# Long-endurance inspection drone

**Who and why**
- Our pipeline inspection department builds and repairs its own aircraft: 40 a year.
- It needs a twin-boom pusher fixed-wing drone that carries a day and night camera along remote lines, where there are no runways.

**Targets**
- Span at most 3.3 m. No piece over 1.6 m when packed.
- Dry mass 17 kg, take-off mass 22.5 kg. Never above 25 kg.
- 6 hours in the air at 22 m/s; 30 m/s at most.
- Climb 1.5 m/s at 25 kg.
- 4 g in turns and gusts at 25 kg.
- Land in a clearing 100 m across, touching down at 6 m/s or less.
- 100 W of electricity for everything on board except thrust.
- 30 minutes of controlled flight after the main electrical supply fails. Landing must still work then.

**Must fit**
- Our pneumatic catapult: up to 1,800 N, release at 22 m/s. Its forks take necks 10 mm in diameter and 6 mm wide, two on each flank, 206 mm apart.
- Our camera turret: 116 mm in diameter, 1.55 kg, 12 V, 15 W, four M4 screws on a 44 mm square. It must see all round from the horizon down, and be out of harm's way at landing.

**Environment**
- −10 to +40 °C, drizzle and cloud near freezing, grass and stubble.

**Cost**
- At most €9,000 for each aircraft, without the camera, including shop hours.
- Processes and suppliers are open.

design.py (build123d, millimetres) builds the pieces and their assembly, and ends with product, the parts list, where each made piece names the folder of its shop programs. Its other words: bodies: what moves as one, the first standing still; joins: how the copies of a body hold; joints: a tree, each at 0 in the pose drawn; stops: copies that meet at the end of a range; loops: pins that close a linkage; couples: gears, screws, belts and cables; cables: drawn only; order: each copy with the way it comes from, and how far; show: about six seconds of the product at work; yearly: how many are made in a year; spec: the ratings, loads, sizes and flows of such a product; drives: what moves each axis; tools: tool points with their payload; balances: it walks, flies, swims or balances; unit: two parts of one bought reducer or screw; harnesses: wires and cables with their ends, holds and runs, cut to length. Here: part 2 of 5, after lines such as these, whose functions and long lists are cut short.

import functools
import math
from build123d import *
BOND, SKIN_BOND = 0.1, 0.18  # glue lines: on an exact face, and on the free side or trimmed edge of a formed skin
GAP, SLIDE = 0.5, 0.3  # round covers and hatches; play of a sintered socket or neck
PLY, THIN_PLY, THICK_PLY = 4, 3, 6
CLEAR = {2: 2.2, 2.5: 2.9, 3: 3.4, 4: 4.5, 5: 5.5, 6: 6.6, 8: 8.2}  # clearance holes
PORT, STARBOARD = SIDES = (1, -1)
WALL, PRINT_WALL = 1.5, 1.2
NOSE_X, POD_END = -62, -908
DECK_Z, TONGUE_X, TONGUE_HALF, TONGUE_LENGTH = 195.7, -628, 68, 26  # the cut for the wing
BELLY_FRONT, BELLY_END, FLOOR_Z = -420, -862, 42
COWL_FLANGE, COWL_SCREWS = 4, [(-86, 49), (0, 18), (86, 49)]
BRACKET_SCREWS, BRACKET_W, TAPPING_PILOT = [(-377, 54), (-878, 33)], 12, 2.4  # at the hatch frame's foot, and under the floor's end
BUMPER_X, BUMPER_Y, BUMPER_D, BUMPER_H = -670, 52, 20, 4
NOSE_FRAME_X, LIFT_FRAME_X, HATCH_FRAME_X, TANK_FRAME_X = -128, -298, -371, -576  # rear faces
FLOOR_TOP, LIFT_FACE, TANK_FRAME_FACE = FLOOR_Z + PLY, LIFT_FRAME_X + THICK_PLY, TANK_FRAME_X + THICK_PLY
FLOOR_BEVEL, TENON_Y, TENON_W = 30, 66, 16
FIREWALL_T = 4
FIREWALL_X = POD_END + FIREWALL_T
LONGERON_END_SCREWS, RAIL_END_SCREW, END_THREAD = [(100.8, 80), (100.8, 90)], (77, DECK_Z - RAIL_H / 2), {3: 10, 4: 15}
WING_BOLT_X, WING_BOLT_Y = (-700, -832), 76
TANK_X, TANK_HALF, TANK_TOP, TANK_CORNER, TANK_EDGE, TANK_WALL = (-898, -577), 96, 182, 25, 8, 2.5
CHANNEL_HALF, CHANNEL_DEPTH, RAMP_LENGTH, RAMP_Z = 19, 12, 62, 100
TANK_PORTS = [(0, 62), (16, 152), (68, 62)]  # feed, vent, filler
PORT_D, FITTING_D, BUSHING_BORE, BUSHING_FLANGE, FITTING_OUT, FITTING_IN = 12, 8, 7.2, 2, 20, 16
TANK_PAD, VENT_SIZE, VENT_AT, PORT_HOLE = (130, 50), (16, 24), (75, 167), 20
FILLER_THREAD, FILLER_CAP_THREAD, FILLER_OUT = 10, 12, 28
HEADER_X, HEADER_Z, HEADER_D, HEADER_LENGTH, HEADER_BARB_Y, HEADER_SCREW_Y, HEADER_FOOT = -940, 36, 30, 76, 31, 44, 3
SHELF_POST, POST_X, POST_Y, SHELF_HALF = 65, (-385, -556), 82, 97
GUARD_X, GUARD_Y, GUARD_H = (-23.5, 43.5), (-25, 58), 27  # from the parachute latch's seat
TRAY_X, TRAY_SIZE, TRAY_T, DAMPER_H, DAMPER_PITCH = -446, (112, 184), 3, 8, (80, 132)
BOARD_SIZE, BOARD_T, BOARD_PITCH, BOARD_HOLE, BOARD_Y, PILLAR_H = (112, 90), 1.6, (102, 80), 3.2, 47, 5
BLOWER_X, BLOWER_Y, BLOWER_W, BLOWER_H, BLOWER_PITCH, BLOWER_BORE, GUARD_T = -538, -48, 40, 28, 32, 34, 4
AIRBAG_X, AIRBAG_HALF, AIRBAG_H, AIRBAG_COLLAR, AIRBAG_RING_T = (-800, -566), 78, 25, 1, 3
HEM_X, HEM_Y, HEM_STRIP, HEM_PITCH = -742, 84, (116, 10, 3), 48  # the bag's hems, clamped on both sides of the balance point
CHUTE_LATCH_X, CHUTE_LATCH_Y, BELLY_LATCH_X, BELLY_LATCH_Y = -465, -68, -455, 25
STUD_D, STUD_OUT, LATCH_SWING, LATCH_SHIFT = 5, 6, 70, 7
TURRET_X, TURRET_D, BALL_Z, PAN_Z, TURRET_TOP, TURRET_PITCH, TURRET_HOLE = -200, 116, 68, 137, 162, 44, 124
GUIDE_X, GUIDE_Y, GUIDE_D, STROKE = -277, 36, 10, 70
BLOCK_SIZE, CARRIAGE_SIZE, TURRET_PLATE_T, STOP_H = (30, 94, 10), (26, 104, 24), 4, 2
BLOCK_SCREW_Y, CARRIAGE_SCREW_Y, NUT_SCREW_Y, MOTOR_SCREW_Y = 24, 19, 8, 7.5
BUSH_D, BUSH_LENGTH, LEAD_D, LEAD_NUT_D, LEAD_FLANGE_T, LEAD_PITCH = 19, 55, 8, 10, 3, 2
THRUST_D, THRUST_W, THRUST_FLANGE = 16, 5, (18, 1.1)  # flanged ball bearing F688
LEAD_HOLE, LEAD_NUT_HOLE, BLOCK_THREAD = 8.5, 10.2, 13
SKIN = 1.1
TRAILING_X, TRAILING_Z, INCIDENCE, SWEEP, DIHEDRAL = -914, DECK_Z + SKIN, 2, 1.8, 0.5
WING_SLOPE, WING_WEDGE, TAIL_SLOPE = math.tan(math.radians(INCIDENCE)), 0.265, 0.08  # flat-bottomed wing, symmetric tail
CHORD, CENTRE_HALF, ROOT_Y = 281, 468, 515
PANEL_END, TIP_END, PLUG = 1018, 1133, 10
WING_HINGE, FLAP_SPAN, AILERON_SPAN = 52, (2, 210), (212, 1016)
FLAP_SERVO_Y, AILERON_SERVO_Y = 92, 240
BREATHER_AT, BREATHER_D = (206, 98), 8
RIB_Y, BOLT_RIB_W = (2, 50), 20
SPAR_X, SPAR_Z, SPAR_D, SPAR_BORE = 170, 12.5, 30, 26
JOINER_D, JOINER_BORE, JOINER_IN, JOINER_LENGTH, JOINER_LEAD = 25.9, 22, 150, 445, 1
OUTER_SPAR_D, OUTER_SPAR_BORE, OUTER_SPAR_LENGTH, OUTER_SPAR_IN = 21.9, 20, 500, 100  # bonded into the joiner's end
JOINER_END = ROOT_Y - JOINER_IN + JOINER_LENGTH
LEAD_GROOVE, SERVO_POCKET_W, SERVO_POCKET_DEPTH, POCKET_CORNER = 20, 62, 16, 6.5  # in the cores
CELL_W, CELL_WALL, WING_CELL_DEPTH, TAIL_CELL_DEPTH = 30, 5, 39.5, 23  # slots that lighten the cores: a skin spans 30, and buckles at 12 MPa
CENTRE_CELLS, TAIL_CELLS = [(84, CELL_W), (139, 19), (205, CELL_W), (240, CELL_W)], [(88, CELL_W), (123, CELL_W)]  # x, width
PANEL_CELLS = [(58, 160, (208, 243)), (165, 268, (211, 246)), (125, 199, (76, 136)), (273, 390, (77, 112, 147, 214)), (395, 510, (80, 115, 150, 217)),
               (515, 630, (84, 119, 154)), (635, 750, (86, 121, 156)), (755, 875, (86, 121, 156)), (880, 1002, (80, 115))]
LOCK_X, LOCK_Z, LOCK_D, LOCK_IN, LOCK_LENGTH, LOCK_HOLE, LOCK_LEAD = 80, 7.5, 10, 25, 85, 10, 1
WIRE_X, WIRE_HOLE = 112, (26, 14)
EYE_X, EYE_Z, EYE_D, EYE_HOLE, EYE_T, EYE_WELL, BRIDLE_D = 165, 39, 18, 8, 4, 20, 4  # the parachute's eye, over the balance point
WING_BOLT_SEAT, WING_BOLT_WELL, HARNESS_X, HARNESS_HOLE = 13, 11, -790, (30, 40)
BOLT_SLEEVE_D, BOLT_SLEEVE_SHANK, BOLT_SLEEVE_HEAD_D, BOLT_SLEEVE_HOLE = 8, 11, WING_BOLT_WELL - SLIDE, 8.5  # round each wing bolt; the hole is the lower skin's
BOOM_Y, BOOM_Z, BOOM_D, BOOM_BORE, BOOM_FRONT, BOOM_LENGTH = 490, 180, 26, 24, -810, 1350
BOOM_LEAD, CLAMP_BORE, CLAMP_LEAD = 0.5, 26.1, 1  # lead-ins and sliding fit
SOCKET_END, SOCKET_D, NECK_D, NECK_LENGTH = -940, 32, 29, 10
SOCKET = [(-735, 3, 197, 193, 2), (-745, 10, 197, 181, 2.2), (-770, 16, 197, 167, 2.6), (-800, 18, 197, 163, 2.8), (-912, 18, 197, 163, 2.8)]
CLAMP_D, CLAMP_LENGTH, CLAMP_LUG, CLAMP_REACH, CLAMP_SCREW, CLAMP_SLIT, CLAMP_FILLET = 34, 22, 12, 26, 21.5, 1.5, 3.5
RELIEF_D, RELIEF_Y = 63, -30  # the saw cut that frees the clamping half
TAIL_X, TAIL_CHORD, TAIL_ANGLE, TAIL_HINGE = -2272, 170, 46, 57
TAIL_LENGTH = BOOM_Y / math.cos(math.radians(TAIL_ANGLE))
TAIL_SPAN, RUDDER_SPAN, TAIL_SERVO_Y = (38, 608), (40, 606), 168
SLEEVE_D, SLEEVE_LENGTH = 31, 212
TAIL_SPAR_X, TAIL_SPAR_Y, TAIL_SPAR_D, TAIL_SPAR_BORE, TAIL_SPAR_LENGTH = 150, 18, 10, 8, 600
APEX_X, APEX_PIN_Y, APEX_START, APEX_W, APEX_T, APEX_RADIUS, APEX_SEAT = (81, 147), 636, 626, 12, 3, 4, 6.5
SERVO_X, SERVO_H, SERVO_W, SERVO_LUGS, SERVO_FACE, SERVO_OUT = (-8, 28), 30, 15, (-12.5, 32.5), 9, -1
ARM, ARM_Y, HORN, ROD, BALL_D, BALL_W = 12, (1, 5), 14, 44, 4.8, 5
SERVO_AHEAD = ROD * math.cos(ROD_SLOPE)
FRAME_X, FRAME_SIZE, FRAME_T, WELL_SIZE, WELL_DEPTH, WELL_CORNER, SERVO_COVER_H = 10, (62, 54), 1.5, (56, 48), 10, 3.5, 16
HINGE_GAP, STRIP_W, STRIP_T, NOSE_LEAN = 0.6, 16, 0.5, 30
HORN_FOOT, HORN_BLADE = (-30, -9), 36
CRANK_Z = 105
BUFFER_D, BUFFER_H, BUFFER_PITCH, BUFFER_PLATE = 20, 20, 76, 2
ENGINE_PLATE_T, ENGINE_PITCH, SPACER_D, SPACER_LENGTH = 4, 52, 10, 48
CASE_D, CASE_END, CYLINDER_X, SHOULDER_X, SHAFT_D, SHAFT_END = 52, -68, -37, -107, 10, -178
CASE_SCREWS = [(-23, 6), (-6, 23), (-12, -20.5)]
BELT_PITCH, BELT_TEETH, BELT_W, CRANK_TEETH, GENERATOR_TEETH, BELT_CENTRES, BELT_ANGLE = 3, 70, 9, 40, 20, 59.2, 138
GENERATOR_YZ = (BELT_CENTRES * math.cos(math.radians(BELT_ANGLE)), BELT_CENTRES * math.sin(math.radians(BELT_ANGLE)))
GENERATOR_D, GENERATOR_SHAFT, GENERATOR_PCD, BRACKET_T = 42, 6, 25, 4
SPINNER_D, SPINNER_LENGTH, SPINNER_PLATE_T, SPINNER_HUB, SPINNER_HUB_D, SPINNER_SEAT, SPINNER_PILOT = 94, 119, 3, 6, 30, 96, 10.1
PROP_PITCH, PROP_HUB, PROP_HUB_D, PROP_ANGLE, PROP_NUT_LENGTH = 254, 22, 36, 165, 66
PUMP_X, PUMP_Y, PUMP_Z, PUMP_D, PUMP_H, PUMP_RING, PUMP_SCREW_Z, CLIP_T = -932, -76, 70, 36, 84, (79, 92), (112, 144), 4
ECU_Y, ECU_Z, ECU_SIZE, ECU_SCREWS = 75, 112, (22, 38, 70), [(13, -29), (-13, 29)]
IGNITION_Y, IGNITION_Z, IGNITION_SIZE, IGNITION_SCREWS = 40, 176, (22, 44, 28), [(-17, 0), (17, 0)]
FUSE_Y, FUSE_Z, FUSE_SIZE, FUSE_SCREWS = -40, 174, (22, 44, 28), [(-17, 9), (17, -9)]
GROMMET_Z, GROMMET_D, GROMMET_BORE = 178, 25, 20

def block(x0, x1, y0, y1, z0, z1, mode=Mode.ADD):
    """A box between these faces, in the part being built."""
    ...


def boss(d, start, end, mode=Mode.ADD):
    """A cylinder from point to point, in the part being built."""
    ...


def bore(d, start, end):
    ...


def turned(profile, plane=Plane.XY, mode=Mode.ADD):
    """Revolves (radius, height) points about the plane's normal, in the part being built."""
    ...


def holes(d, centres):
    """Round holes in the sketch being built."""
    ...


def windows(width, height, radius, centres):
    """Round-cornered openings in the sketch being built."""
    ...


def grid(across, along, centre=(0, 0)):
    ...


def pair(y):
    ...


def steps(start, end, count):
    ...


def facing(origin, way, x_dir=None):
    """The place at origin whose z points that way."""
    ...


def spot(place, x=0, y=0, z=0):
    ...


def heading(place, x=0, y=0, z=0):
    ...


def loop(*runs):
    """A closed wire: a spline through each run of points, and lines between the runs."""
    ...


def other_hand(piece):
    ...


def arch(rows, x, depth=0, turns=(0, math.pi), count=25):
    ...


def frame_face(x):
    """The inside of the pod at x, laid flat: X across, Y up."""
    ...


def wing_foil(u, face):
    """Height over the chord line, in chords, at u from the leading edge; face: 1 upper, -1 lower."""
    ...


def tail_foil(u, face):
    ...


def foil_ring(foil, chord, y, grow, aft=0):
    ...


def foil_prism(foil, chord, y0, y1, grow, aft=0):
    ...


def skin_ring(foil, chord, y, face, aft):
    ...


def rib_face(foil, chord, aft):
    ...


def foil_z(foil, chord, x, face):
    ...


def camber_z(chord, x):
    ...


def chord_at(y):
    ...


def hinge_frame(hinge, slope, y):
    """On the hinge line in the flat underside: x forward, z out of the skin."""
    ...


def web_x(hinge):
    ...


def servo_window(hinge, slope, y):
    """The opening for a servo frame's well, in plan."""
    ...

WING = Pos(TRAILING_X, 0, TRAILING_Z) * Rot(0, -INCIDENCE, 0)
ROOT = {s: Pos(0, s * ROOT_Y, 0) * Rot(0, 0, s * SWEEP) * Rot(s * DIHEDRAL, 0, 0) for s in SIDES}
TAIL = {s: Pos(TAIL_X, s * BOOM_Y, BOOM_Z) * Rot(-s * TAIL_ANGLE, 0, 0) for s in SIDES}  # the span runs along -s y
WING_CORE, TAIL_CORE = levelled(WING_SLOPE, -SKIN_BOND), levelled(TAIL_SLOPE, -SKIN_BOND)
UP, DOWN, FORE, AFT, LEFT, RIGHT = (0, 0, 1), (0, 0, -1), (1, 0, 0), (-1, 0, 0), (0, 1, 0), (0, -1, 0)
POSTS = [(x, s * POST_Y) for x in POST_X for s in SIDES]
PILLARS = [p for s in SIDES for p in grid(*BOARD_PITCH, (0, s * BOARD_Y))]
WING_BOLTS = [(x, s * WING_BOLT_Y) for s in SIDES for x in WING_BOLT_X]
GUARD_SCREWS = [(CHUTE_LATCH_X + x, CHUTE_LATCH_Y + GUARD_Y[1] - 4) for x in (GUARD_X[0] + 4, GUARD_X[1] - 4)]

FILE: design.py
def make_shelf():
    front, rear = HATCH_FRAME_X - 3, TANK_FRAME_FACE + 1
    with BuildPart() as part:
        with BuildSketch():
            with Locations(((front + rear) / 2, 0)):
                RectangleRounded(front - rear, 2 * SHELF_HALF, 6)
            holes(CLEAR[3], POSTS + GUARD_SCREWS)
            windows(16, 26, 6, [(CHUTE_LATCH_X + FRAME_X, CHUTE_LATCH_Y + 42)])  # way of the latch servo's lead
        extrude(amount=THIN_PLY)
    return part.part


def make_latch_guard():
    """Keeps the parachute's bag off the latch; the hatch's stud comes down through its slot."""
    with BuildPart() as part:
        block(*GUARD_X, *GUARD_Y, 0, GUARD_H)
        fillet(part.edges().group_by(Axis.Z)[-1].sort_by(Axis.Y)[1:], 1.5)
        block(GUARD_X[0] + PRINT_WALL, GUARD_X[1] - PRINT_WALL, GUARD_Y[0], GUARD_Y[1] - PRINT_WALL, 0, GUARD_H - WALL, Mode.SUBTRACT)
        block(-7, LATCH_SHIFT + 7, GUARD_Y[0], -12, 0, GUARD_H, Mode.SUBTRACT)
        for x, y in GUARD_SCREWS:
            foot = Vector(x - CHUTE_LATCH_X, y - CHUTE_LATCH_Y)
            boss(7, foot, foot + Vector(0, 0, 10))
            bore(TAPPING_PILOT, foot, foot + Vector(0, 0, 8))
    return part.part


MODULE_SCREWS = ([(ECU_Y + y, ECU_Z + z) for y, z in ECU_SCREWS] + [(IGNITION_Y + y, IGNITION_Z + z) for y, z in IGNITION_SCREWS]
                 + [(FUSE_Y + y, FUSE_Z + z) for y, z in FUSE_SCREWS])
HEADER_SCREWS = [(s * HEADER_SCREW_Y, HEADER_Z) for s in SIDES]
FIREWALL_THREADS = COWL_SCREWS + [(PUMP_Y, z) for z in PUMP_SCREW_Z] + MODULE_SCREWS + HEADER_SCREWS
FIREWALL_SCREWS = {size: [(s * y, z) for s in SIDES for y, z in ends] for size, ends in ((3, LONGERON_END_SCREWS), (4, [RAIL_END_SCREW]))}
BUFFERS = grid(BUFFER_PITCH, BUFFER_PITCH, (0, CRANK_Z))


def make_firewall():
    """Screwed to the ends of longerons and rails: it comes off with the engine, and the tank slides out behind it."""
    with BuildPart() as part:
        with BuildSketch():
            add(frame_face(FIREWALL_X))
            Rectangle(300, 2 * DECK_Z, mode=Mode.INTERSECT)
            holes(CLEAR[6], BUFFERS)
            holes(PORT_HOLE, TANK_PORTS[:2])  # bushing and clunk come out through these
            holes(FILLER_THREAD, TANK_PORTS[2:])
            holes(GROMMET_D, [(0, GROMMET_Z)])
            windows(*VENT_SIZE, 5, [(s * VENT_AT[0], VENT_AT[1]) for s in SIDES])  # the cooling air comes in round the turret and leaves here
            with Locations(*[(s * TENON_Y, FLOOR_Z + PLY / 2) for s in SIDES]):
                Rectangle(TENON_W + SLIDE, PLY + SLIDE, mode=Mode.SUBTRACT)
            holes(3, FIREWALL_THREADS)
            for size, centres in FIREWALL_SCREWS.items():
                holes(CLEAR[size], centres)
        extrude(amount=FIREWALL_T)
    return part.part


def make_tank_pad():
    """Takes the tank's thrust at the launch, and keeps it off the firewall's screws."""
    with BuildPart() as part:
        with BuildSketch():
            RectangleRounded(*TANK_PAD, 10)
        extrude(amount=THICK_PLY)
    return part.part


def tank_body(wall):
    """The tank, or the room in it: a rounded box with a cable channel that ramps down its front."""
    rear, front, top = TANK_X[0] + wall, TANK_X[1] - wall, TANK_TOP - wall
    bed = top - CHANNEL_DEPTH
    rise = (TANK_TOP - CHANNEL_DEPTH - RAMP_Z) / RAMP_LENGTH
    knee = TANK_X[1] - RAMP_LENGTH - wall * (math.hypot(1, rise) - 1) / rise
    with BuildPart() as part:
        with BuildSketch(Plane.YZ.offset(rear)):
            with Locations((0, (FLOOR_TOP + TANK_TOP) / 2)):
                RectangleRounded(2 * (TANK_HALF - wall), top - FLOOR_TOP - wall, TANK_CORNER - wall)
        extrude(amount=front - rear)
        fillet(part.edges().group_by(Axis.X)[0] + part.edges().group_by(Axis.X)[-1], TANK_EDGE - wall)
        with BuildPart(mode=Mode.SUBTRACT) as channel:
            with BuildSketch(Plane.XZ) as side_view:
                Polygon((rear - 9, bed), (knee, bed), (knee + 80, bed - 80 * rise), (knee + 80, top + 9), (rear - 9, top + 9), align=None)
                fillet(side_view.vertices().sort_by_distance((knee, bed))[0], TANK_CORNER - wall)
            extrude(amount=CHANNEL_HALF + wall, both=True)
            sides = channel.faces().filter_by(Axis.Y).edges()
            fillet(sides.filter_by_position(Axis.X, rear, front).filter_by_position(Axis.Z, 0, top), 3 + wall)
        fillet(part.edges(Select.NEW), TANK_EDGE - 2 - wall)
    return part.part


def make_tank():
    with BuildPart() as part:
        add(tank_body(0))
        add(tank_body(TANK_WALL), mode=Mode.SUBTRACT)
        for y, z in TANK_PORTS:
            bore(PORT_D, (TANK_X[0], y, z), (TANK_X[0] + 2 * TANK_WALL, y, z))
    return part.part


def make_tray():
    with BuildPart() as part:
        with BuildSketch():
            RectangleRounded(*TRAY_SIZE, 6)
            windows(84, 42, 8, [(0, s * 36) for s in SIDES])
            windows(64, 18, 8, [(0, s * 75) for s in SIDES])
            holes(3, PILLARS + grid(*DAMPER_PITCH))
        extrude(amount=TRAY_T)
    return part.part


def bare_board():
    with BuildPart() as part:
        with BuildSketch():
            Rectangle(*BOARD_SIZE)
            holes(BOARD_HOLE, grid(*BOARD_PITCH))
        extrude(amount=BOARD_T)
    return part.part


def make_power_board():
    return bare_board()


def make_flight_board():
    return bare_board()


def make_airbag_ring():
    with BuildPart() as part:
        with BuildSketch():
            RectangleRounded(BLOWER_W + 4, BLOWER_W + 4, 5)
            holes(BLOWER_BORE, [(0, 0)])
            holes(3, grid(BLOWER_PITCH, BLOWER_PITCH))
        extrude(amount=AIRBAG_RING_T)
    return part.part


def make_hem_strip():
    with BuildPart() as part:
        with BuildSketch():
            SlotOverall(*HEM_STRIP[:2])
            holes(CLEAR[3], [(k * HEM_PITCH, 0) for k in (-1, 0, 1)])
        extrude(amount=HEM_STRIP[2])
    return part.part


# ---------------------------------------------------------------- turret lift
def lift_block(*bores):
    length, width, height = BLOCK_SIZE
    with BuildPart() as part:
        with BuildSketch():
            RectangleRounded(length, width, 3)
            holes(GUIDE_D, pair(GUIDE_Y))
            for d, centres in bores:
                holes(d, centres)
        extrude(amount=height)
        for s in SIDES:
            bore(4, (-length / 2, s * BLOCK_SCREW_Y, height / 2), (BLOCK_THREAD - length / 2, s * BLOCK_SCREW_Y, height / 2))
            bore(4, (0, s * width / 2, height / 2), (0, s * GUIDE_Y, height / 2))
    return part.part


def make_lift_block():
    return lift_block((LEAD_HOLE, [(0, 0)]), (CLEAR[2.5], pair(MOTOR_SCREW_Y)))


def make_bearing_block():
    """The lead screw hangs in two F688 bearings in its H7 bore, so that no thrust reaches the motor."""
    return lift_block((THRUST_D, [(0, 0)]))


def make_carriage():
    with BuildPart() as part:
        with BuildSketch():
            RectangleRounded(*CARRIAGE_SIZE[:2], 8)
            holes(BUSH_D, pair(GUIDE_Y))  # H7 seats of LM10LUU ball bushes
            holes(LEAD_NUT_HOLE, [(0, 0)])
            holes(CLEAR[4], pair(CARRIAGE_SCREW_Y))
        extrude(amount=CARRIAGE_SIZE[2])
    return part.part


def make_turret_plate():
    reach, (length, width, _) = TURRET_X - GUIDE_X, CARRIAGE_SIZE
    with BuildPart() as part:
        with BuildSketch() as outline:
            Polygon((-length / 2, -width / 2), (length / 2, -width / 2), (reach + 32, -30), (reach + 32, 30), (length / 2, width / 2), (-length / 2, width / 2), align=None)
            fillet(outline.vertices(), 8)
            holes(BUSH_D + SLIDE, pair(GUIDE_Y))
            holes(LEAD_NUT_HOLE, [(0, 0)])
            holes(3, pair(NUT_SCREW_Y))
            holes(4, pair(CARRIAGE_SCREW_Y))
            holes(CLEAR[4], grid(TURRET_PITCH, TURRET_PITCH, (reach, 0)))
            holes(38, [(reach, 0)])
            windows(24, 60, 8, [(32, 0)])
        extrude(amount=TURRET_PLATE_T)
    return part.part


# ================================================================ wing
def centre_skin(face):
    return Solid.extrude(Face(skin_ring(wing_foil, CHORD, BOND - CENTRE_HALF, face, 2)), (0, 2 * (CENTRE_HALF - BOND), 0))


def wing_bolt_places():
    """On the wing's underside, upright, in the wing's own frame."""
    return [WING.inverse() * Pos(x, y, DECK_Z) for x, y in WING_BOLTS]


def harness_window():
    with BuildSketch() as window:
        with Locations((HARNESS_X - TRAILING_X, 0)):
            RectangleRounded(*HARNESS_HOLE, 8)
    return window.sketch


def make_centre_upper_skin():
    with BuildPart() as part:
        add(centre_skin(1))
        bore(EYE_WELL, (EYE_X, 0, 0), (EYE_X, 0, EYE_Z))
        for at in wing_bolt_places():
            bore(WING_BOLT_WELL, spot(at), spot(at, z=50))
    return part.part


def make_centre_lower_skin():
    with BuildPart() as part:
        add(centre_skin(-1))
        extrude(harness_window(), amount=-20, mode=Mode.SUBTRACT)
        for at in wing_bolt_places():
            bore(BOLT_SLEEVE_HOLE, spot(at, z=-5), spot(at, z=5))
    return part.part


PANEL_STATIONS = steps(BOND, PANEL_END - BOND, 18)


def panel_skin(face):
    return Solid.make_loft([skin_ring(wing_foil, chord_at(y), y, face, WING_HINGE + HINGE_GAP) for y in PANEL_STATIONS])


@functools.cache
def make_port_upper_skin():
    with BuildPart() as part:
        add(panel_skin(1))
    return part.part


@functools.cache
def make_port_lower_skin():
    with BuildPart() as part:
        add(panel_skin(-1))
        for y in (FLAP_SERVO_Y, AILERON_SERVO_Y):
            extrude(servo_window(WING_HINGE, WING_SLOPE, y), amount=-20, mode=Mode.SUBTRACT)
        bore(BREATHER_D, (*BREATHER_AT, 0), (*BREATHER_AT, -20))
    return part.part


def make_starboard_upper_skin():
    return other_hand(make_port_upper_skin())


def make_starboard_lower_skin():
    return other_hand(make_port_lower_skin())


@functools.cache
def make_port_wing_tip():
    ys = [PANEL_END + (TIP_END - PANEL_END) * share for share in (0, 0.2, 0.39, 0.57, 0.73, 0.87, 1)]
    aft = web_x(WING_HINGE) + THIN_PLY + GAP
    with BuildPart() as part:
        add(Solid.make_loft([foil_ring(wing_foil, chord_at(y), y, SKIN) for y in ys]))
        add(Solid.make_loft([foil_ring(wing_foil, chord_at(y), y, -SKIN_BOND, aft) for y in (PANEL_END - PLUG, PANEL_END)]))
        add(Solid.make_loft([foil_ring(wing_foil, chord_at(y) - 1, y, -0.2, 10) for y in steps(PANEL_END + 2, TIP_END - 20, 6)]), mode=Mode.SUBTRACT)
        add(foil_prism(wing_foil, chord_at(PANEL_END + 4), PANEL_END - PLUG, PANEL_END + 3, -1.4, aft + 2), mode=Mode.SUBTRACT)
    return part.part


def make_starboard_wing_tip():
    return other_hand(make_port_wing_tip())


@functools.cache
def make_port_boom_box():
    """The centre wing's end: it takes the spar, the panel's lock pin and, in the fairing below, the boom."""
    level = WING.inverse() * Pos(0, BOOM_Y, 0)
    inboard, wall_y, lock_y = CENTRE_HALF - PLUG, ROOT_Y - 2, ROOT_Y - LOCK_IN

    def on_boom(x, z=BOOM_Z):
        return spot(level, x, 0, z)

    with BuildPart() as part:
        add(foil_prism(wing_foil, CHORD, CENTRE_HALF, ROOT_Y + 15, SKIN))
        add(foil_prism(wing_foil, CHORD, inboard, CENTRE_HALF, -SKIN_BOND, 16))
        room = foil_prism(wing_foil, CHORD, CENTRE_HALF + 2, ROOT_Y + 15, -0.5, 14).split(Plane(ROOT[PORT] * facing((0, -2.5, 0), (0, -1, 0))))
        add(room, mode=Mode.SUBTRACT)
        add(foil_prism(wing_foil, CHORD, inboard, CENTRE_HALF + 3, -1.5, 24), mode=Mode.SUBTRACT)
        block(SPAR_X - 4, SPAR_X + 4, inboard, ROOT_Y + 15, foil_z(wing_foil, CHORD, SPAR_X, -1) + 0.4, SPAR_Z)
        boss(SPAR_D + 3, (SPAR_X, inboard, SPAR_Z), (SPAR_X, ROOT_Y + 15, SPAR_Z))
        boss(LOCK_D + 5, (LOCK_X, lock_y - 2, LOCK_Z), (LOCK_X, wall_y + 4, LOCK_Z))
        boss(11, (LOCK_X, lock_y + LOCK_HOLE, -3), (LOCK_X, lock_y + LOCK_HOLE, foil_z(wing_foil, CHORD, LOCK_X, 1) - 0.3))
        split(bisect_by=Plane(ROOT[PORT] * facing((0, -BOND, 0), (0, -1, 0))), keep=Keep.TOP)
        add(level * Solid.make_loft([loop(arch(SOCKET, SOCKET[0][0] + (SOCKET[-1][0] - SOCKET[0][0]) * share ** 1.6, count=13)) for share in steps(0, 1, 14)]))
        boss(SOCKET_D, on_boom(SOCKET[-1][0]), on_boom(SOCKET_END))
        boss(NECK_D - SLIDE, on_boom(SOCKET_END), on_boom(SOCKET_END - NECK_LENGTH))
        turned(socket_bore(BOOM_D, BOOM_FRONT - SOCKET_END + NECK_LENGTH), Plane(on_boom(SOCKET_END - NECK_LENGTH), z_dir=heading(level, 1)), Mode.SUBTRACT)
        add(level * Solid.make_box(34, 16, 27, Plane((BOOM_FRONT - 1, -8, BOOM_Z - 6))), mode=Mode.SUBTRACT)  # way of the tail lead
        bore(SPAR_D + SLIDE, (SPAR_X, inboard, SPAR_Z), (SPAR_X, ROOT_Y + 15, SPAR_Z))
        bore(LOCK_D + SLIDE, (LOCK_X, lock_y, LOCK_Z), (LOCK_X, ROOT_Y + 15, LOCK_Z))
        bore(CLEAR[4], (LOCK_X, lock_y + LOCK_HOLE, LOCK_Z), (LOCK_X, lock_y + LOCK_HOLE, 40))
        bore(8, (LOCK_X, lock_y + LOCK_HOLE, LOCK_Z + 8), (LOCK_X, lock_y + LOCK_HOLE, 40))
        with BuildSketch(Plane.XZ.offset(-wall_y + 4)):
            with Locations((WIRE_X, camber_z(CHORD, WIRE_X))):
                SlotOverall(*WIRE_HOLE)
        extrude(amount=-20, mode=Mode.SUBTRACT)
    return part.part


def socket_bore(d, depth):
    """(radius, depth) of a tube's socket, with its lead-in."""
    r = (d + SLIDE) / 2
    return [(0, 0), (r + 0.4, 0), (r, 0.8), (r, depth), (0, depth)]


def make_starboard_boom_box():
    return other_hand(make_port_boom_box())


# ---------------------------------------------------------------- ribs, webs and cores
def crossing(start, end, y):
    """(x, z) where a line passes the rib at y."""
    start, end = Vector(start), Vector(end)
    point = start + (end - start) * ((y - start.Y) / (end.Y - start.Y))
    return point.X, point.Z


def panel_rib(number):
    y = RIB_Y[number - 1]
    chord = chord_at(y + PLY / 2)

    def from_centre(x, z):
        return crossing(spot(ROOT[PORT].inverse(), x, 0, z), spot(ROOT[PORT].inverse(), x, 1000, z), y)

    with BuildPart() as part:
        with BuildSketch():
            add(rib_face(wing_foil, chord, web_x(WING_HINGE) + THIN_PLY))
            holes(JOINER_D + 0.3, [from_centre(SPAR_X, SPAR_Z)])
            windows(40, 18, 8, [(chord - 52, camber_z(chord, chord - 52))])
            holes(LOCK_D + 0.3, [from_centre(LOCK_X, LOCK_Z)])
            windows(*WIRE_HOLE, 6, [(WIRE_X, camber_z(chord, WIRE_X))])
        extrude(amount=PLY)
    return part.part


def make_rib_1():
    return panel_rib(1)


def make_rib_2():
    return panel_rib(2)


def make_bridle_rib():
    """Hands the parachute's pull to the spar."""
    with BuildPart() as part:
        with BuildSketch():
            add(rib_face(wing_foil, CHORD, SPAR_X - 26))
            with Locations((EYE_X, (SPAR_Z + EYE_Z) / 2)):
                SlotCenterToCenter(EYE_Z - SPAR_Z, EYE_D, rotation=90)
            holes(EYE_HOLE, [(EYE_X, EYE_Z)])
            holes(SPAR_D + 2 * BOND, [(SPAR_X, SPAR_Z)])
            windows(56, 18, 8, [(CHORD - 58, camber_z(CHORD, CHORD - 58))])
        extrude(amount=EYE_T)
    return part.part


def make_bolt_sleeve():
    """Its head holds a bolt rib down. Its shank stands on the saddle rail, and takes the wing bolt's preload off the nylon and the skin."""
    with BuildPart() as part:
        with BuildSketch():
            Circle(BOLT_SLEEVE_D / 2)
        extrude(amount=BOLT_SLEEVE_SHANK)
        with BuildSketch(Plane.XY.offset(BOLT_SLEEVE_SHANK)):
            Circle(BOLT_SLEEVE_HEAD_D / 2)
        extrude(amount=WING_BOLT_SEAT - BOLT_SLEEVE_SHANK)
        Hole(CLEAR[5] / 2)
    return part.part


def make_bolt_rib():
    aft, half = web_x(WING_HINGE) + THIN_PLY, BOLT_RIB_W / 2
    with BuildPart() as part:
        add(foil_prism(wing_foil, CHORD, -half, half, -SKIN_BOND, aft))
        with BuildPart(mode=Mode.SUBTRACT):
            for s in SIDES:
                add(foil_prism(wing_foil, CHORD, s * 2, s * half, -2.2, aft + 2))
            block(SPAR_X - SPAR_D / 2 - 3, SPAR_X + SPAR_D / 2 + 3, -half, half, -20, 50, Mode.SUBTRACT)
            for at in wing_bolt_places()[:2]:
                block(at.position.X - 8, at.position.X + 9, -half, half, -20, 50, Mode.SUBTRACT)
        bore(SPAR_D + SLIDE, (SPAR_X, -half, SPAR_Z), (SPAR_X, half, SPAR_Z))
        for at in wing_bolt_places()[:2]:
            bore(BOLT_SLEEVE_D + SLIDE, spot(at, 0, -WING_BOLT_Y), spot(at, 0, -WING_BOLT_Y, 50))
            bore(WING_BOLT_WELL, spot(at, 0, -WING_BOLT_Y, BOLT_SLEEVE_SHANK), spot(at, 0, -WING_BOLT_Y, 50))
        with BuildSketch(Plane.XZ):
            with Locations((WIRE_X + 8, camber_z(CHORD, WIRE_X))):
                SlotOverall(*WIRE_HOLE)
        extrude(amount=half, both=True, mode=Mode.SUBTRACT)
    return part.part


def web(foil, hinge, length, chords, glue=0):
    """The strip that closes a panel ahead of its hinge: X along the span, Y up."""
    x = web_x(hinge)
    corners = [(y, foil_z(foil, chord, x, face) - face * glue) for face in (-1, 1) for y, chord in list(zip(steps(0, length, len(chords)), chords))[::-face]]
    with BuildPart() as part:
        with BuildSketch():
            Polygon(*corners, align=None)
        extrude(amount=THIN_PLY)
    return part.part


def make_centre_web():
    return web(wing_foil, WING_HINGE, 2 * (CENTRE_HALF - PLUG), [CHORD] * 2)


def make_panel_web():
    return web(wing_foil, WING_HINGE, PANEL_END, [chord_at(y) for y in steps(0, PANEL_END, 7)], BOND)


def core_blank(foil_solid, hinge):
    """What lies ahead of the web."""
    return foil_solid.split(Plane.YZ.offset(web_x(hinge) + THIN_PLY + SLIDE))


def groove(d, start, end):
    """A round-bottomed groove about that axis, open to the underside and round at its end, in the part being built."""
    way = end - start
    plane = Plane(start, x_dir=DOWN, z_dir=(way.X, way.Y, 0))
    section = Face(Wire([Edge.make_three_point_arc((0, d / 2), (-d / 2, 0), (0, -d / 2)),
                         *Wire.make_polygon([(0, -d / 2), (30, -d / 2), (30, d / 2), (0, d / 2)], close=False).edges()]))
    add(Solid.extrude(plane * section, way), mode=Mode.SUBTRACT)
    add(Pos(way) * (plane * Solid.revolve(section.split(Plane.XZ, Keep.BOTTOM), 180, Axis.X)), mode=Mode.SUBTRACT)


def core(blank, grooves, pockets):
    """Carries both skins, backs their seam at the leading edge and spaces the ribs. pockets: (x, width, from y, to y, depth)."""
    with BuildPart() as part:
        add(blank)
        for d, start, end in grooves:
            groove(d, start, end)
        for x, width, y0, y1, depth in pockets:
            with BuildSketch(Plane.XY.offset(depth)):
                with Locations((x, (y0 + y1) / 2)):
                    RectangleRounded(width, y1 - y0, POCKET_CORNER)
            extrude(amount=-depth - 1, mode=Mode.SUBTRACT)
    return part.part


def cells(columns, start, end, rows, depth=WING_CELL_DEPTH):
    ys = steps(start, end - CELL_WALL, rows + 1)
    return [(x, width, y0 + CELL_WALL, y1, depth) for y0, y1 in zip(ys, ys[1:]) for x, width in columns]


def centre_core():
    """From a bolt rib to the boom box."""
    half = (CENTRE_HALF - PLUG - WING_BOLT_Y - BOLT_RIB_W / 2) / 2 - BOND
    blank = core_blank(WING_CORE * foil_prism(wing_foil, CHORD, -half, half, -SKIN_BOND, WING_HINGE), WING_HINGE)
    grooves = [(d, *[spot(WING_CORE, x, -s * (half + d), z) for s in SIDES]) for d, x, z in ((SPAR_D + SLIDE, SPAR_X, SPAR_Z), (LEAD_GROOVE, WIRE_X + 3, 8))]
    return blank, grooves, cells(CENTRE_CELLS, -half, half, 3)


def panel_core():
    """From the second rib to the tip."""
    start, end = RIB_Y[-1] + PLY / 2 + BOND, PANEL_END - PLUG - BOND
    body = Solid.make_loft([foil_ring(wing_foil, chord_at(y), y, -SKIN_BOND, WING_HINGE + HINGE_GAP) for y in PANEL_STATIONS])
    body = body.split(Plane((0, start, 0), z_dir=LEFT)).split(Plane((0, end, 0), z_dir=RIGHT))
    x = spot(WING_CORE * hinge_frame(WING_HINGE, WING_SLOPE, 0), SERVO_AHEAD + FRAME_X).X

    def on_spar(y):
        return spot(WING_CORE * ROOT[PORT].inverse(), SPAR_X, y, SPAR_Z)

    grooves = [(JOINER_D + SLIDE, on_spar(ROOT_Y + 30), on_spar(JOINER_END)),
               (OUTER_SPAR_D + SLIDE, on_spar(JOINER_END - 5), on_spar(JOINER_END - OUTER_SPAR_IN + OUTER_SPAR_LENGTH))]
    pockets = [(x, SERVO_POCKET_W, start - 10, FLAP_SERVO_Y + 28, SERVO_POCKET_DEPTH),
               (x, SERVO_POCKET_W, AILERON_SERVO_Y - 36, AILERON_SERVO_Y + 28, SERVO_POCKET_DEPTH),
               (x, LEAD_GROOVE, FLAP_SERVO_Y, AILERON_SERVO_Y, SERVO_POCKET_DEPTH)]
    pockets += [(x, CELL_W, y0, y1, WING_CELL_DEPTH) for y0, y1, row in PANEL_CELLS for x in row]
    return core_blank(WING_CORE * body, WING_HINGE), grooves, pockets


def make_centre_core():
    return core(*centre_core())


NOSE_CORE_W = WING_BOLT_Y - BOLT_RIB_W / 2 - EYE_T / 2


def make_nose_core():
    """From the bridle rib to a bolt rib, ahead of the spar."""
    with BuildPart() as part:
        with BuildSketch():
            add(rib_face(wing_foil, CHORD, SPAR_X + SPAR_D / 2 + BOND))
            windows(62, 20, 9, [(CHORD - 58, camber_z(CHORD, CHORD - 58) - 1)])
        extrude(amount=NOSE_CORE_W)
    return part.part


@functools.cache
def make_port_core():
    return core(*panel_core())


def make_starboard_core():
    return other_hand(make_port_core())


# ================================================================ tail
def tail_skin(face):
    ring = skin_ring(tail_foil, TAIL_CHORD, TAIL_SPAN[0] + BOND, face, TAIL_HINGE + HINGE_GAP)
    return Solid.extrude(Face(ring), (0, TAIL_SPAN[1] - TAIL_SPAN[0] - 2 * BOND, 0))


def make_tail_outer_skin():
    with BuildPart() as part:
        add(tail_skin(1))
    return part.part


def make_starboard_tail_skin():
    with BuildPart() as part:
        add(tail_skin(-1))
        extrude(servo_window(TAIL_HINGE, TAIL_SLOPE, TAIL_SERVO_Y), amount=-20, mode=Mode.SUBTRACT)
    return part.part


def make_port_tail_skin():
    return other_hand(make_starboard_tail_skin())


def tail_core():
    """The same piece serves both sides, as the window for the servo and its lead goes through."""
    start, end = TAIL_SPAN[0] + PLUG + BOND, TAIL_SPAN[1] - PLUG - BOND
    blank = core_blank(TAIL_CORE * foil_prism(tail_foil, TAIL_CHORD, start, end, -SKIN_BOND, TAIL_HINGE), TAIL_HINGE)
    x, beyond = spot(TAIL_CORE * hinge_frame(TAIL_HINGE, TAIL_SLOPE, 0), SERVO_AHEAD + FRAME_X).X, TAIL_SERVO_Y + 28
    pockets = [(x, SERVO_POCKET_W, TAIL_SERVO_Y - 28, beyond, TAIL_CELL_DEPTH), (x - 6, CELL_W, TAIL_SPAN[0], TAIL_SERVO_Y, TAIL_CELL_DEPTH)]
    return blank, [(TAIL_SPAR_D + SLIDE, *[spot(TAIL_CORE, TAIL_SPAR_X, y) for y in TAIL_SPAN])], pockets + cells(TAIL_CELLS, beyond, end, 3, TAIL_CELL_DEPTH)


def make_tail_core():
    return core(*tail_core())

def make_tail_web():
    return web(tail_foil, TAIL_HINGE, TAIL_SPAN[1] - TAIL_SPAN[0], [TAIL_CHORD] * 2)


def make_tail_sleeve():
    """The boom's socket with the root of a tail panel; the same on both sides."""
    root, aft = TAIL_SPAN[0], web_x(TAIL_HINGE) + THIN_PLY + GAP
    mouth, boom_end = SLEEVE_LENGTH + NECK_LENGTH, BOOM_FRONT - BOOM_LENGTH - TAIL_X
    with BuildPart() as part:
        boss(SLEEVE_D, (-3, 0, 0), (SLEEVE_LENGTH, 0, 0))
        fillet(part.edges().sort_by(Axis.X)[0], 9)
        boss(NECK_D - SLIDE, (SLEEVE_LENGTH, 0, 0), (mouth, 0, 0))
        add(foil_prism(tail_foil, TAIL_CHORD, 0, root, SKIN))
        add(foil_prism(tail_foil, TAIL_CHORD, root, root + PLUG, -SKIN_BOND, aft))
        add(foil_prism(tail_foil, TAIL_CHORD, TAIL_SPAR_Y - 1, root + PLUG, -1.4, aft + 2), mode=Mode.SUBTRACT)
        boss(TAIL_SPAR_D + 3, (TAIL_SPAR_X, TAIL_SPAR_Y - 2, 0), (TAIL_SPAR_X, root + PLUG, 0))
        turned(socket_bore(TAIL_SPAR_D, root + PLUG - TAIL_SPAR_Y), Plane((TAIL_SPAR_X, root + PLUG, 0), z_dir=(0, -1, 0)), Mode.SUBTRACT)
        turned(socket_bore(BOOM_D, mouth - boom_end), Plane((mouth, 0, 0), z_dir=AFT), Mode.SUBTRACT)
        bore(BOOM_BORE, (boom_end, 0, 0), (boom_end - 3, 0, 0))
        bore(SLEEVE_D - 4, (boom_end - 3, 0, 0), (6, 0, 0))
        block(aft + 16, boom_end - 4, 0, TAIL_SPAR_Y, -4, 4, Mode.SUBTRACT)  # way of the servo's lead
    return part.part


@functools.cache
def make_starboard_tail_tip():
    """The panel's top, mitred on the centre plane, with pockets for the apex lugs."""
    start, end, aft = TAIL_SPAN[1], TAIL_LENGTH + 15, web_x(TAIL_HINGE) + THIN_PLY + GAP
    with BuildPart() as part:
        add(foil_prism(tail_foil, TAIL_CHORD, start, end, SKIN))
        add(foil_prism(tail_foil, TAIL_CHORD, start - PLUG, start, -SKIN_BOND, aft))
        with BuildPart(mode=Mode.SUBTRACT):
            add(foil_prism(tail_foil, TAIL_CHORD, start + 2, end, -0.2, 12))
            add(foil_prism(tail_foil, TAIL_CHORD, start - PLUG, start + 3, -1.4, aft + 2))
            for x in APEX_X:
                block(x - APEX_W / 2 - 2, x + APEX_W / 2 + 2, APEX_START - 3, end, -APEX_T / 2 - 2, 20, Mode.SUBTRACT)
            block(TAIL_SPAR_X - 7, TAIL_SPAR_X + 7, start - PLUG, APEX_START - 3, -20, 20, Mode.SUBTRACT)
        turned(socket_bore(TAIL_SPAR_D, TAIL_SPAR_Y + TAIL_SPAR_LENGTH - start + PLUG), Plane((TAIL_SPAR_X, start - PLUG, 0), z_dir=(0, 1, 0)), Mode.SUBTRACT)
        for x in APEX_X:
            half = APEX_W / 2 + 2 * BOND
            block(x - half, x + half, APEX_START - 1, end, -APEX_T / 2 - 3 * BOND, APEX_T / 2, Mode.SUBTRACT)
            block(x - half, x + half, TAIL_LENGTH - 12, end, -APEX_T / 2 - 2, 0, Mode.SUBTRACT)
            bore(CLEAR[3], (x, APEX_PIN_Y, 0), (x, APEX_PIN_Y, 20))
            bore(6.5, (x, APEX_PIN_Y, APEX_SEAT), (x, APEX_PIN_Y, 20))
        split(bisect_by=Plane(TAIL[STARBOARD].inverse() * facing((0, -BOND, 0), (0, -1, 0))), keep=Keep.TOP)
    return part.part


def make_port_tail_tip():
    return other_hand(make_starboard_tail_tip())


def make_apex_lug():
    """A strip bent to the angle between the tail panels; its first leg runs along -X from the apex."""
    leg, pin, turn = TAIL_LENGTH - APEX_START, TAIL_LENGTH - APEX_PIN_Y, math.radians(2 * TAIL_ANGLE)
    way, square = Vector(math.cos(turn), math.sin(turn)), Vector(-math.sin(turn), math.cos(turn))
    half, mitre = APEX_T / 2, APEX_T / 2 * math.tan(turn / 2)
    with BuildPart() as part:
        with BuildSketch(Plane.XZ) as side_view:
            Polygon((-leg, -half), (mitre, -half), way * leg - square * half, way * leg + square * half, (-mitre, half), (-leg, half), align=None)
            fillet(side_view.vertices().sort_by_distance((-mitre, half))[0], APEX_RADIUS)
            fillet(side_view.vertices().sort_by_distance((mitre, -half))[0], APEX_RADIUS + APEX_T)
        extrude(amount=APEX_W / 2, both=True)
        bore(3, (-pin, 0, -APEX_T), (-pin, 0, APEX_T))
        bore(3, *[(p.X, 0, p.Y) for p in (way * pin - square * APEX_T, way * pin + square * APEX_T)])
    return part.part


# ================================================================ control surfaces
def surface_section(foil, chord, hinge, lean):
    """(x, z) from the trailing edge, with the underside on z = 0. The nose leans back to clear the upward travel."""
    low, high = (math.atan(foil_z(foil, chord, hinge, face) / hinge) for face in (-1, 1))
    wedge, back = math.tan(high - low), math.tan(math.radians(lean))
    foot, edge = (hinge - HINGE_GAP) / math.cos(low), SKIN * (1 + math.hypot(1, wedge))
    height = (edge + wedge * foot) / (1 + wedge * back)
    return [(0, 0), (foot, 0), (foot - back * height, height), (0, edge)]


AILERON = (wing_foil, CHORD, WING_HINGE, NOSE_LEAN)
FLAP = (wing_foil, CHORD, WING_HINGE, 0)
RUDDERVATOR = (tail_foil, TAIL_CHORD, TAIL_HINGE, NOSE_LEAN)


def surface(kind, span):
    with BuildPart() as part:
        with BuildSketch(Plane.XZ):
            Polygon(*surface_section(*kind), align=None)
        extrude(amount=(span[1] - span[0]) / 2, both=True)
    return part.part


def make_aileron():
    return surface(AILERON, AILERON_SPAN)


def make_flap():
    return surface(FLAP, FLAP_SPAN)


def make_ruddervator():
    return surface(RUDDERVATOR, RUDDER_SPAN)


def strip(span):
    """The aramid hinge."""
    with BuildPart() as part:
        with BuildSketch():
            RectangleRounded(STRIP_W, span[1] - span[0], 1)
        extrude(amount=STRIP_T)
    return part.part


def make_aileron_strip():
    return strip(AILERON_SPAN)


def make_flap_strip():
    return strip(FLAP_SPAN)


def make_ruddervator_strip():
    return strip(RUDDER_SPAN)


def make_horn():
    rear, front = HORN_FOOT
    with BuildPart() as part:
        with BuildSketch():
            with Locations(((rear + front) / 2, 0)):
                RectangleRounded(front - rear, 16, 3)
        extrude(amount=1.5)
        with BuildSketch(Plane.XZ):
            Polygon((rear + 2, 1.5), (front, 1.5), (2.5, HORN - 2.4), (-1.7, HORN + 3), align=None)
            with Locations((0, HORN)):
                Circle(3.6)
            holes(CLEAR[2], [(0, HORN)])
        extrude(amount=(ARM_Y[1] - ARM_Y[0]) / 2, both=True)
    return part.part


def make_aileron_horn():
    """Its deep blade guards the linkage when a wing drops at the landing."""
    rear, front = HORN_FOOT
    with BuildPart() as part:
        add(make_horn())
        with BuildSketch(Plane.XZ) as blade:
            Polygon((rear + 1, 1), (front - 1, 1), (front + 3, HORN_BLADE), (front - 9, HORN_BLADE), align=None)
            fillet(blade.vertices().group_by(Axis.Y)[-1], 4)
        extrude(amount=(ARM_Y[1] - ARM_Y[0]) / 2, both=True)
    return part.part


def servo_frame(skin=None):
    """A well with a flange that is bonded on the skin; the origin lies over the servo's axis."""
    lug_z = SERVO_OUT - 1
    with BuildPart() as part:
        with BuildSketch(Plane.XY.offset(FRAME_T)):
            with Locations((FRAME_X, 0)):
                RectangleRounded(*FRAME_SIZE, 5)
        extrude(amount=-8 if skin else -FRAME_T)
        if skin:
            add(skin, mode=Mode.SUBTRACT)
        for inset, depth, mode in ((0, WELL_DEPTH, Mode.ADD), (FRAME_T, WELL_DEPTH - FRAME_T, Mode.SUBTRACT)):
            with BuildSketch(Plane.XY.offset(FRAME_T)):
                with Locations((FRAME_X, 0)):
                    RectangleRounded(WELL_SIZE[0] - 2 * inset, WELL_SIZE[1] - 2 * inset, WELL_CORNER - inset)
            extrude(amount=-depth - FRAME_T, mode=mode)
        for x in SERVO_LUGS:
            block(x - 4.2, x + 4.2, -4, 4, -WELL_DEPTH, lug_z)
            bore(1.75, (x, 0, lug_z), (x, 0, -WELL_DEPTH))
        block(FRAME_X - 8, FRAME_X + 8, -WELL_SIZE[1] / 2, WELL_SIZE[1] / 2, FRAME_T - WELL_DEPTH, lug_z + 0.5, Mode.SUBTRACT)  # ways for the lead
    return part.part


def make_servo_frame():
    return servo_frame()


def make_tail_servo_frame():
    seat = hinge_frame(TAIL_HINGE, TAIL_SLOPE, 0) * Pos(SERVO_AHEAD, 0, 0)
    return servo_frame(seat.inverse() * foil_prism(tail_foil, TAIL_CHORD, -50, 50, SKIN + BOND / 2))


def make_servo_cover():
    lug_z = SERVO_OUT + 1
    with BuildPart() as part:
        for inset, mode in ((0, Mode.ADD), (PRINT_WALL, Mode.SUBTRACT)):
            with BuildPart(mode=mode) as lid:
                with BuildSketch(Plane.XY.offset(FRAME_T)):
                    with Locations((FRAME_X, 0)):
                        RectangleRounded(FRAME_SIZE[0] - 2 * inset, FRAME_SIZE[1] - 2 * inset, 5 - inset)
                extrude(amount=SERVO_COVER_H - FRAME_T - inset)
                fillet(lid.edges().group_by(Axis.Z)[-1], 4 - inset)
        for s in SIDES:  # the rod leaves by either slot
            rod_y = s * (SERVO_FACE + ARM_Y[1] + BALL_W / 2)
            block(FRAME_X - FRAME_SIZE[0] / 2, SERVO_LUGS[0] + 2, rod_y - 3.5, rod_y + 3.5, FRAME_T, SERVO_COVER_H, Mode.SUBTRACT)
        for x in SERVO_LUGS:
            boss(7, (x, 0, lug_z), (x, 0, SERVO_COVER_H - 0.5))
            bore(2.4, (x, 0, lug_z), (x, 0, SERVO_COVER_H))
            bore(4.8, (x, 0, lug_z + FRAME_T), (x, 0, SERVO_COVER_H))
    return part.part


def clamp_outline():
    with BuildSketch() as outline:
        Circle(CLAMP_D / 2)
        with Locations((0, -CLAMP_REACH / 2)):
            Rectangle(CLAMP_LUG, CLAMP_REACH)
        fillet(outline.vertices().group_by(Axis.Y)[1], CLAMP_FILLET)
        fillet(outline.vertices().group_by(Axis.Y)[0], 1.5)
    return outline.sketch


def make_boom_clamp():
    """A slit collar: one half is bonded on the socket's neck, the other grips the boom."""
    screw_z = (NECK_LENGTH + CLAMP_LENGTH) / 2
    with BuildPart() as part:
        with BuildSketch(Plane.XY.offset(NECK_LENGTH)):
            add(clamp_outline())
        extrude(amount=CLAMP_LENGTH - NECK_LENGTH)
        boss(CLAMP_D, (0, 0, 0), (0, 0, NECK_LENGTH))
        bore(NECK_D, (0, 0, 0), (0, 0, NECK_LENGTH))
        bore(CLAMP_BORE, (0, 0, 0), (0, 0, CLAMP_LENGTH))
        chamfer(part.faces().sort_by(Axis.Z)[-1].inner_wires()[0].edges(), CLAMP_LEAD)
        bore(RELIEF_D, (0, RELIEF_Y, NECK_LENGTH - CLAMP_SLIT), (0, RELIEF_Y, NECK_LENGTH))
        block(-CLAMP_SLIT / 2, CLAMP_SLIT / 2, -CLAMP_REACH, 0, 0, CLAMP_LENGTH, Mode.SUBTRACT)
        bore(CLEAR[3], (0, -CLAMP_SCREW, screw_z), (CLAMP_LUG, -CLAMP_SCREW, screw_z))
        bore(3, (0, -CLAMP_SCREW, screw_z), (-CLAMP_LUG, -CLAMP_SCREW, screw_z))
    return part.part


def make_lock_pin():
    """Locates an outer panel and takes its lock screw."""
    with BuildPart() as part:
        boss(LOCK_D, (0, 0, 0), (0, 0, LOCK_LENGTH))
        chamfer(part.edges().sort_by(Axis.Z)[-1], LOCK_LEAD)
        bore(4, (-LOCK_D, 0, LOCK_LENGTH - LOCK_HOLE), (LOCK_D, 0, LOCK_LENGTH - LOCK_HOLE))
    return part.part


# ================================================================ engine installation
def make_engine_plate():
    with BuildPart() as part:
        with BuildSketch():
            RectangleRounded(BUFFER_PITCH + BUFFER_D, BUFFER_PITCH + BUFFER_D, BUFFER_D / 2)
            with PolarLocations(BUFFER_PITCH - 5, 4):
                Circle(34, mode=Mode.SUBTRACT)
            holes(44, [(0, 0)])
            holes(CLEAR[6], grid(BUFFER_PITCH, BUFFER_PITCH))
            holes(CLEAR[5], grid(ENGINE_PITCH, ENGINE_PITCH))
        extrude(amount=ENGINE_PLATE_T)
    return part.part


def make_engine_spacer():
    return tube(SPACER_D, CLEAR[5], SPACER_LENGTH)


GENERATOR_SCREWS = [(GENERATOR_YZ[0] + GENERATOR_PCD / 2 * math.cos(math.radians(a)), GENERATOR_YZ[1] + GENERATOR_PCD / 2 * math.sin(math.radians(a)))
                    for a in (0, 90, 180, 270)]


def make_generator_bracket():
    with BuildPart() as part:
        with BuildSketch() as outline:
            Circle(CASE_D / 2 + 5)
            with Locations(Pos(GENERATOR_YZ[0] / 2, GENERATOR_YZ[1] / 2)):
                SlotCenterToCenter(BELT_CENTRES, GENERATOR_D, rotation=BELT_ANGLE)
            holes(34.5, [(0, 0)])
            holes(CLEAR[4], CASE_SCREWS)
            holes(10, [GENERATOR_YZ])
            with Locations(*GENERATOR_SCREWS):  # slots set the belt's tension
                SlotCenterToCenter(2.4, CLEAR[3], rotation=BELT_ANGLE, mode=Mode.SUBTRACT)
        extrude(outline.sketch, amount=BRACKET_T)
    return part.part


def spinner_plate_profile():
    """(radius, height) from the propeller's face toward the pulley."""
    rim, hub, top = SPINNER_D / 2, SPINNER_HUB_D / 2, SPINNER_PLATE_T + SPINNER_HUB
    return [(rim, 0), (rim, SPINNER_PLATE_T), (hub, SPINNER_PLATE_T), (hub, top - 0.5), (hub - 0.5, top)]


def make_spinner_plate():
    with BuildPart() as part:
        turned([(SHAFT_D / 2, 0), *spinner_plate_profile(), (SHAFT_D / 2, SPINNER_PLATE_T + SPINNER_HUB)])
    return part.part


def make_spinner():
    with BuildPart() as part:
        for inset, mode in ((0, Mode.ADD), (1.8, Mode.SUBTRACT)):
            r, length = SPINNER_D / 2 - inset, SPINNER_LENGTH - 1.5 * inset
            with BuildSketch(Plane.XZ):
                with BuildLine():
                    Bezier((r, 0), (r, 0.42 * length), (0.3 * r, length), (0, length))
                    Polyline((0, length), (0, 0), (r, 0))
                make_face()
            revolve(axis=Axis.Z, mode=mode)
        boss(14, (0, 0, PROP_HUB + PROP_NUT_LENGTH - 5), (0, 0, SPINNER_LENGTH - 5))
        bore(SPINNER_PILOT, (0, 0, 0), (0, 0, PROP_HUB + PROP_NUT_LENGTH + 2))  # centres on the nut's stem, and lets the rim seat first
        bore(CLEAR[4], (0, 0, 0), (0, 0, SPINNER_LENGTH))
        bore(7.5, (0, 0, SPINNER_SEAT), (0, 0, SPINNER_LENGTH))
        with BuildSketch(Plane.YZ):  # notches for the blades
            RectangleRounded(32, 2 * PROP_HUB + 4, 6)
        extrude(amount=SPINNER_D, both=True, mode=Mode.SUBTRACT)
    return part.part


def make_pump_clip():
    """A slit ring on a back plate; the origin lies on the pump's axis."""
    back, (low, high) = POD_END - PUMP_X, (z - PUMP_Z for z in PUMP_RING)
    with BuildPart() as part:
        block(back - CLIP_T, back, -10, 10, low, PUMP_SCREW_Z[1] - PUMP_Z + 8)
        block(0, back, -10, 10, low, high)
        boss(PUMP_D + 6, (0, 0, low), (0, 0, high))
        block(-PUMP_D / 2 - 12, 0, -4.5, 4.5, low, high)
        bore(PUMP_D, (0, 0, low), (0, 0, high))
        block(-PUMP_D, 0, -1, 1, low, high, Mode.SUBTRACT)
        bore(CLEAR[3], (-PUMP_D / 2 - 7.5, -5, (low + high) / 2), (-PUMP_D / 2 - 7.5, 5, (low + high) / 2))
        for z in PUMP_SCREW_Z:
            bore(CLEAR[3], (back - CLIP_T, 0, z - PUMP_Z), (back, 0, z - PUMP_Z))
    return part.part


# ================================================================ bought parts
def tube(outer, inner, length):
    with BuildPart() as part:
        with BuildSketch():
            Circle(outer / 2)
            if inner:
                Circle(inner / 2, mode=Mode.SUBTRACT)
        extrude(amount=length)
    return part.part


def led_tube(outer, inner, length, lead, inside=False):
    """With a lead-in at each end."""
    with BuildPart() as part:
        add(tube(outer, inner, length))
        chamfer(part.edges().filter_by(GeomType.CIRCLE).group_by(SortBy.RADIUS)[0 if inside else -1], lead)
    return part.part


def hexagon(flats, z0, z1, mode=Mode.ADD):
    corners = [Vector(flats / math.sqrt(3), 0, z0).rotate(Axis.Z, 60 * k) for k in range(6)]
    add(Solid.extrude(Face(Wire.make_polygon(corners)), (0, 0, z1 - z0)), mode=mode)


def cap_screw(d, length):
    """ISO 4762."""
    head, key = {2: (3.8, 1.5), 2.5: (4.5, 2), 3: (5.5, 2.5), 4: (7, 3), 5: (8.5, 4)}[d]
    with BuildPart() as part:
        turned([(0, -length), (0.38 * d, -length), (d / 2, 0.12 * d - length), (d / 2, 0), (head / 2, 0), (head / 2, 0.9 * d), (0.45 * head, d), (0, d)])
        hexagon(key, 0.45 * d, d, Mode.SUBTRACT)
    return part.part


def button_screw(d, length):
    """ISO 7380."""
    head, high, key = {2.5: (4.7, 1.4, 1.5), 3: (5.7, 1.65, 2), 4: (7.6, 2.2, 2.5), 5: (9.5, 2.75, 3), 6: (10.5, 3.3, 4)}[d]
    with BuildPart() as part:
        turned([(0, -length), (0.38 * d, -length), (d / 2, 0.12 * d - length), (d / 2, 0), (head / 2, 0), (head / 2, 0.15 * high),
                (0.45 * head, 0.4 * high), (0.24 * head, high), (0, high)])
        hexagon(key, 0.4 * high, high, Mode.SUBTRACT)
    return part.part


def set_screw(d, length):
    """ISO 4026."""
    with BuildPart() as part:
        turned([(0, -length), (0.38 * d, -length), (d / 2, 0.12 * d - length), (d / 2, 0), (0, 0)])
        hexagon(d / 2, -d / 2, 0, Mode.SUBTRACT)
    return part.part


def nut(d):
    """ISO 4032; M8 is the thin nut of ISO 4035."""
    flats, high = {2: (4, 1.6), 2.5: (5, 2), 3: (5.5, 2.4), 5: (8, 4.7), 8: (13, 4)}[d]
    with BuildPart() as part:
        hexagon(flats, 0, high)
        bore(d, (0, 0, 0), (0, 0, high))
    return part.part


def make_servo_screw():
    with BuildPart() as part:
        turned([(0, -9.5), (0.2, -9.5), (1.1, -7.7), (1.1, 0), (2.1, 0), (2.1, 1.05), (1.4, 1.8), (0, 1.8)])
        block(-1.1, 1.1, -0.25, 0.25, 0.9, 2, Mode.SUBTRACT)
        block(-0.25, 0.25, -1.1, 1.1, 0.9, 2, Mode.SUBTRACT)
    return part.part


def make_tapping_screw():
    with BuildPart() as part:
        turned([(0, -9.5), (0.3, -9.5), (1.45, -7.2), (1.45, 0), (2.75, 0), (2.75, 1.4), (1.8, 2.4), (0, 2.4)])
        block(-1.4, 1.4, -0.3, 0.3, 1.2, 3, Mode.SUBTRACT)
        block(-0.3, 0.3, -1.4, 1.4, 1.2, 3, Mode.SUBTRACT)
    return part.part


def make_cover_insert():
    with BuildPart() as part:
        turned([(2, 0), (2, -6), (2.5, -6), (2.5, 0)])
    return part.part


def make_tee_nut():
    with BuildPart() as part:
        turned([(1.5, 0.8), (5, 0.8), (5, 0), (2, 0), (2, -3.8), (1.5, -3.8)])
    return part.part


def make_belly_bumper():
    with BuildPart() as part:
        boss(BUMPER_D, (0, 0, 0), (0, 0, BUMPER_H))
        fillet(part.edges().sort_by(Axis.Z)[-1], BUMPER_H - 1)
    return part.part


def make_shelf_post():
    with BuildPart() as part:
        hexagon(5.5, 0, SHELF_POST)
        bore(3, (0, 0, 0), (0, 0, 10))
        bore(3, (0, 0, SHELF_POST), (0, 0, SHELF_POST - 10))
    return part.part


def make_tray_damper():
    with BuildPart() as part:
        turned([(1.5, 0), (5, 0), (5, DAMPER_H), (1.5, DAMPER_H), (1.5, DAMPER_H + 4), (0, DAMPER_H + 4), (0, 5), (1.5, 5)])
    return part.part


def make_buffer():
    """Rubber between two steel plates, each with an M6 bush."""
    with BuildPart() as part:
        r = BUFFER_D / 2
        turned([(3, 0), (r, 0), (r, BUFFER_PLATE), (r - 1, BUFFER_H / 2), (r, BUFFER_H - BUFFER_PLATE), (r, BUFFER_H), (3, BUFFER_H),
                (3, BUFFER_H - 7), (0, BUFFER_H - 7), (0, 7), (3, 7)])
    return part.part


def make_grommet():
    r, hole = GROMMET_D / 2, GROMMET_BORE / 2
    with BuildPart() as part:
        turned([(hole, -2), (r + 2, -2), (r + 2, 0), (r, 0), (r, FIREWALL_T), (r + 0.8, FIREWALL_T), (r - 0.5, FIREWALL_T + 2), (hole, FIREWALL_T + 2)])
    return part.part


def make_tank_bushing():
    """Drawn with its free bore; the fitting squeezes its wall by a sixth."""
    r, hole = PORT_D / 2, BUSHING_BORE / 2
    with BuildPart() as part:
        turned([(hole, BUSHING_FLANGE), (r + 2, BUSHING_FLANGE), (r + 2, 0), (r, 0), (r, -TANK_WALL), (r + 0.8, -TANK_WALL - 0.5), (r - 0.5, -6), (hole, -6)])
    return part.part


def stem(hole):
    """(radius, height) of the beaded stem that is pushed into a tank bushing."""
    r = FITTING_D / 2
    return [(hole, -8), (r - 0.8, -8), (r + 0.3, -6), (r, -6), (r, BUSHING_FLANGE)]


INNER_BARB = [(1.2, -FITTING_IN), (1.8, -FITTING_IN), (2.3, 3 - FITTING_IN), (2, 3 - FITTING_IN)]
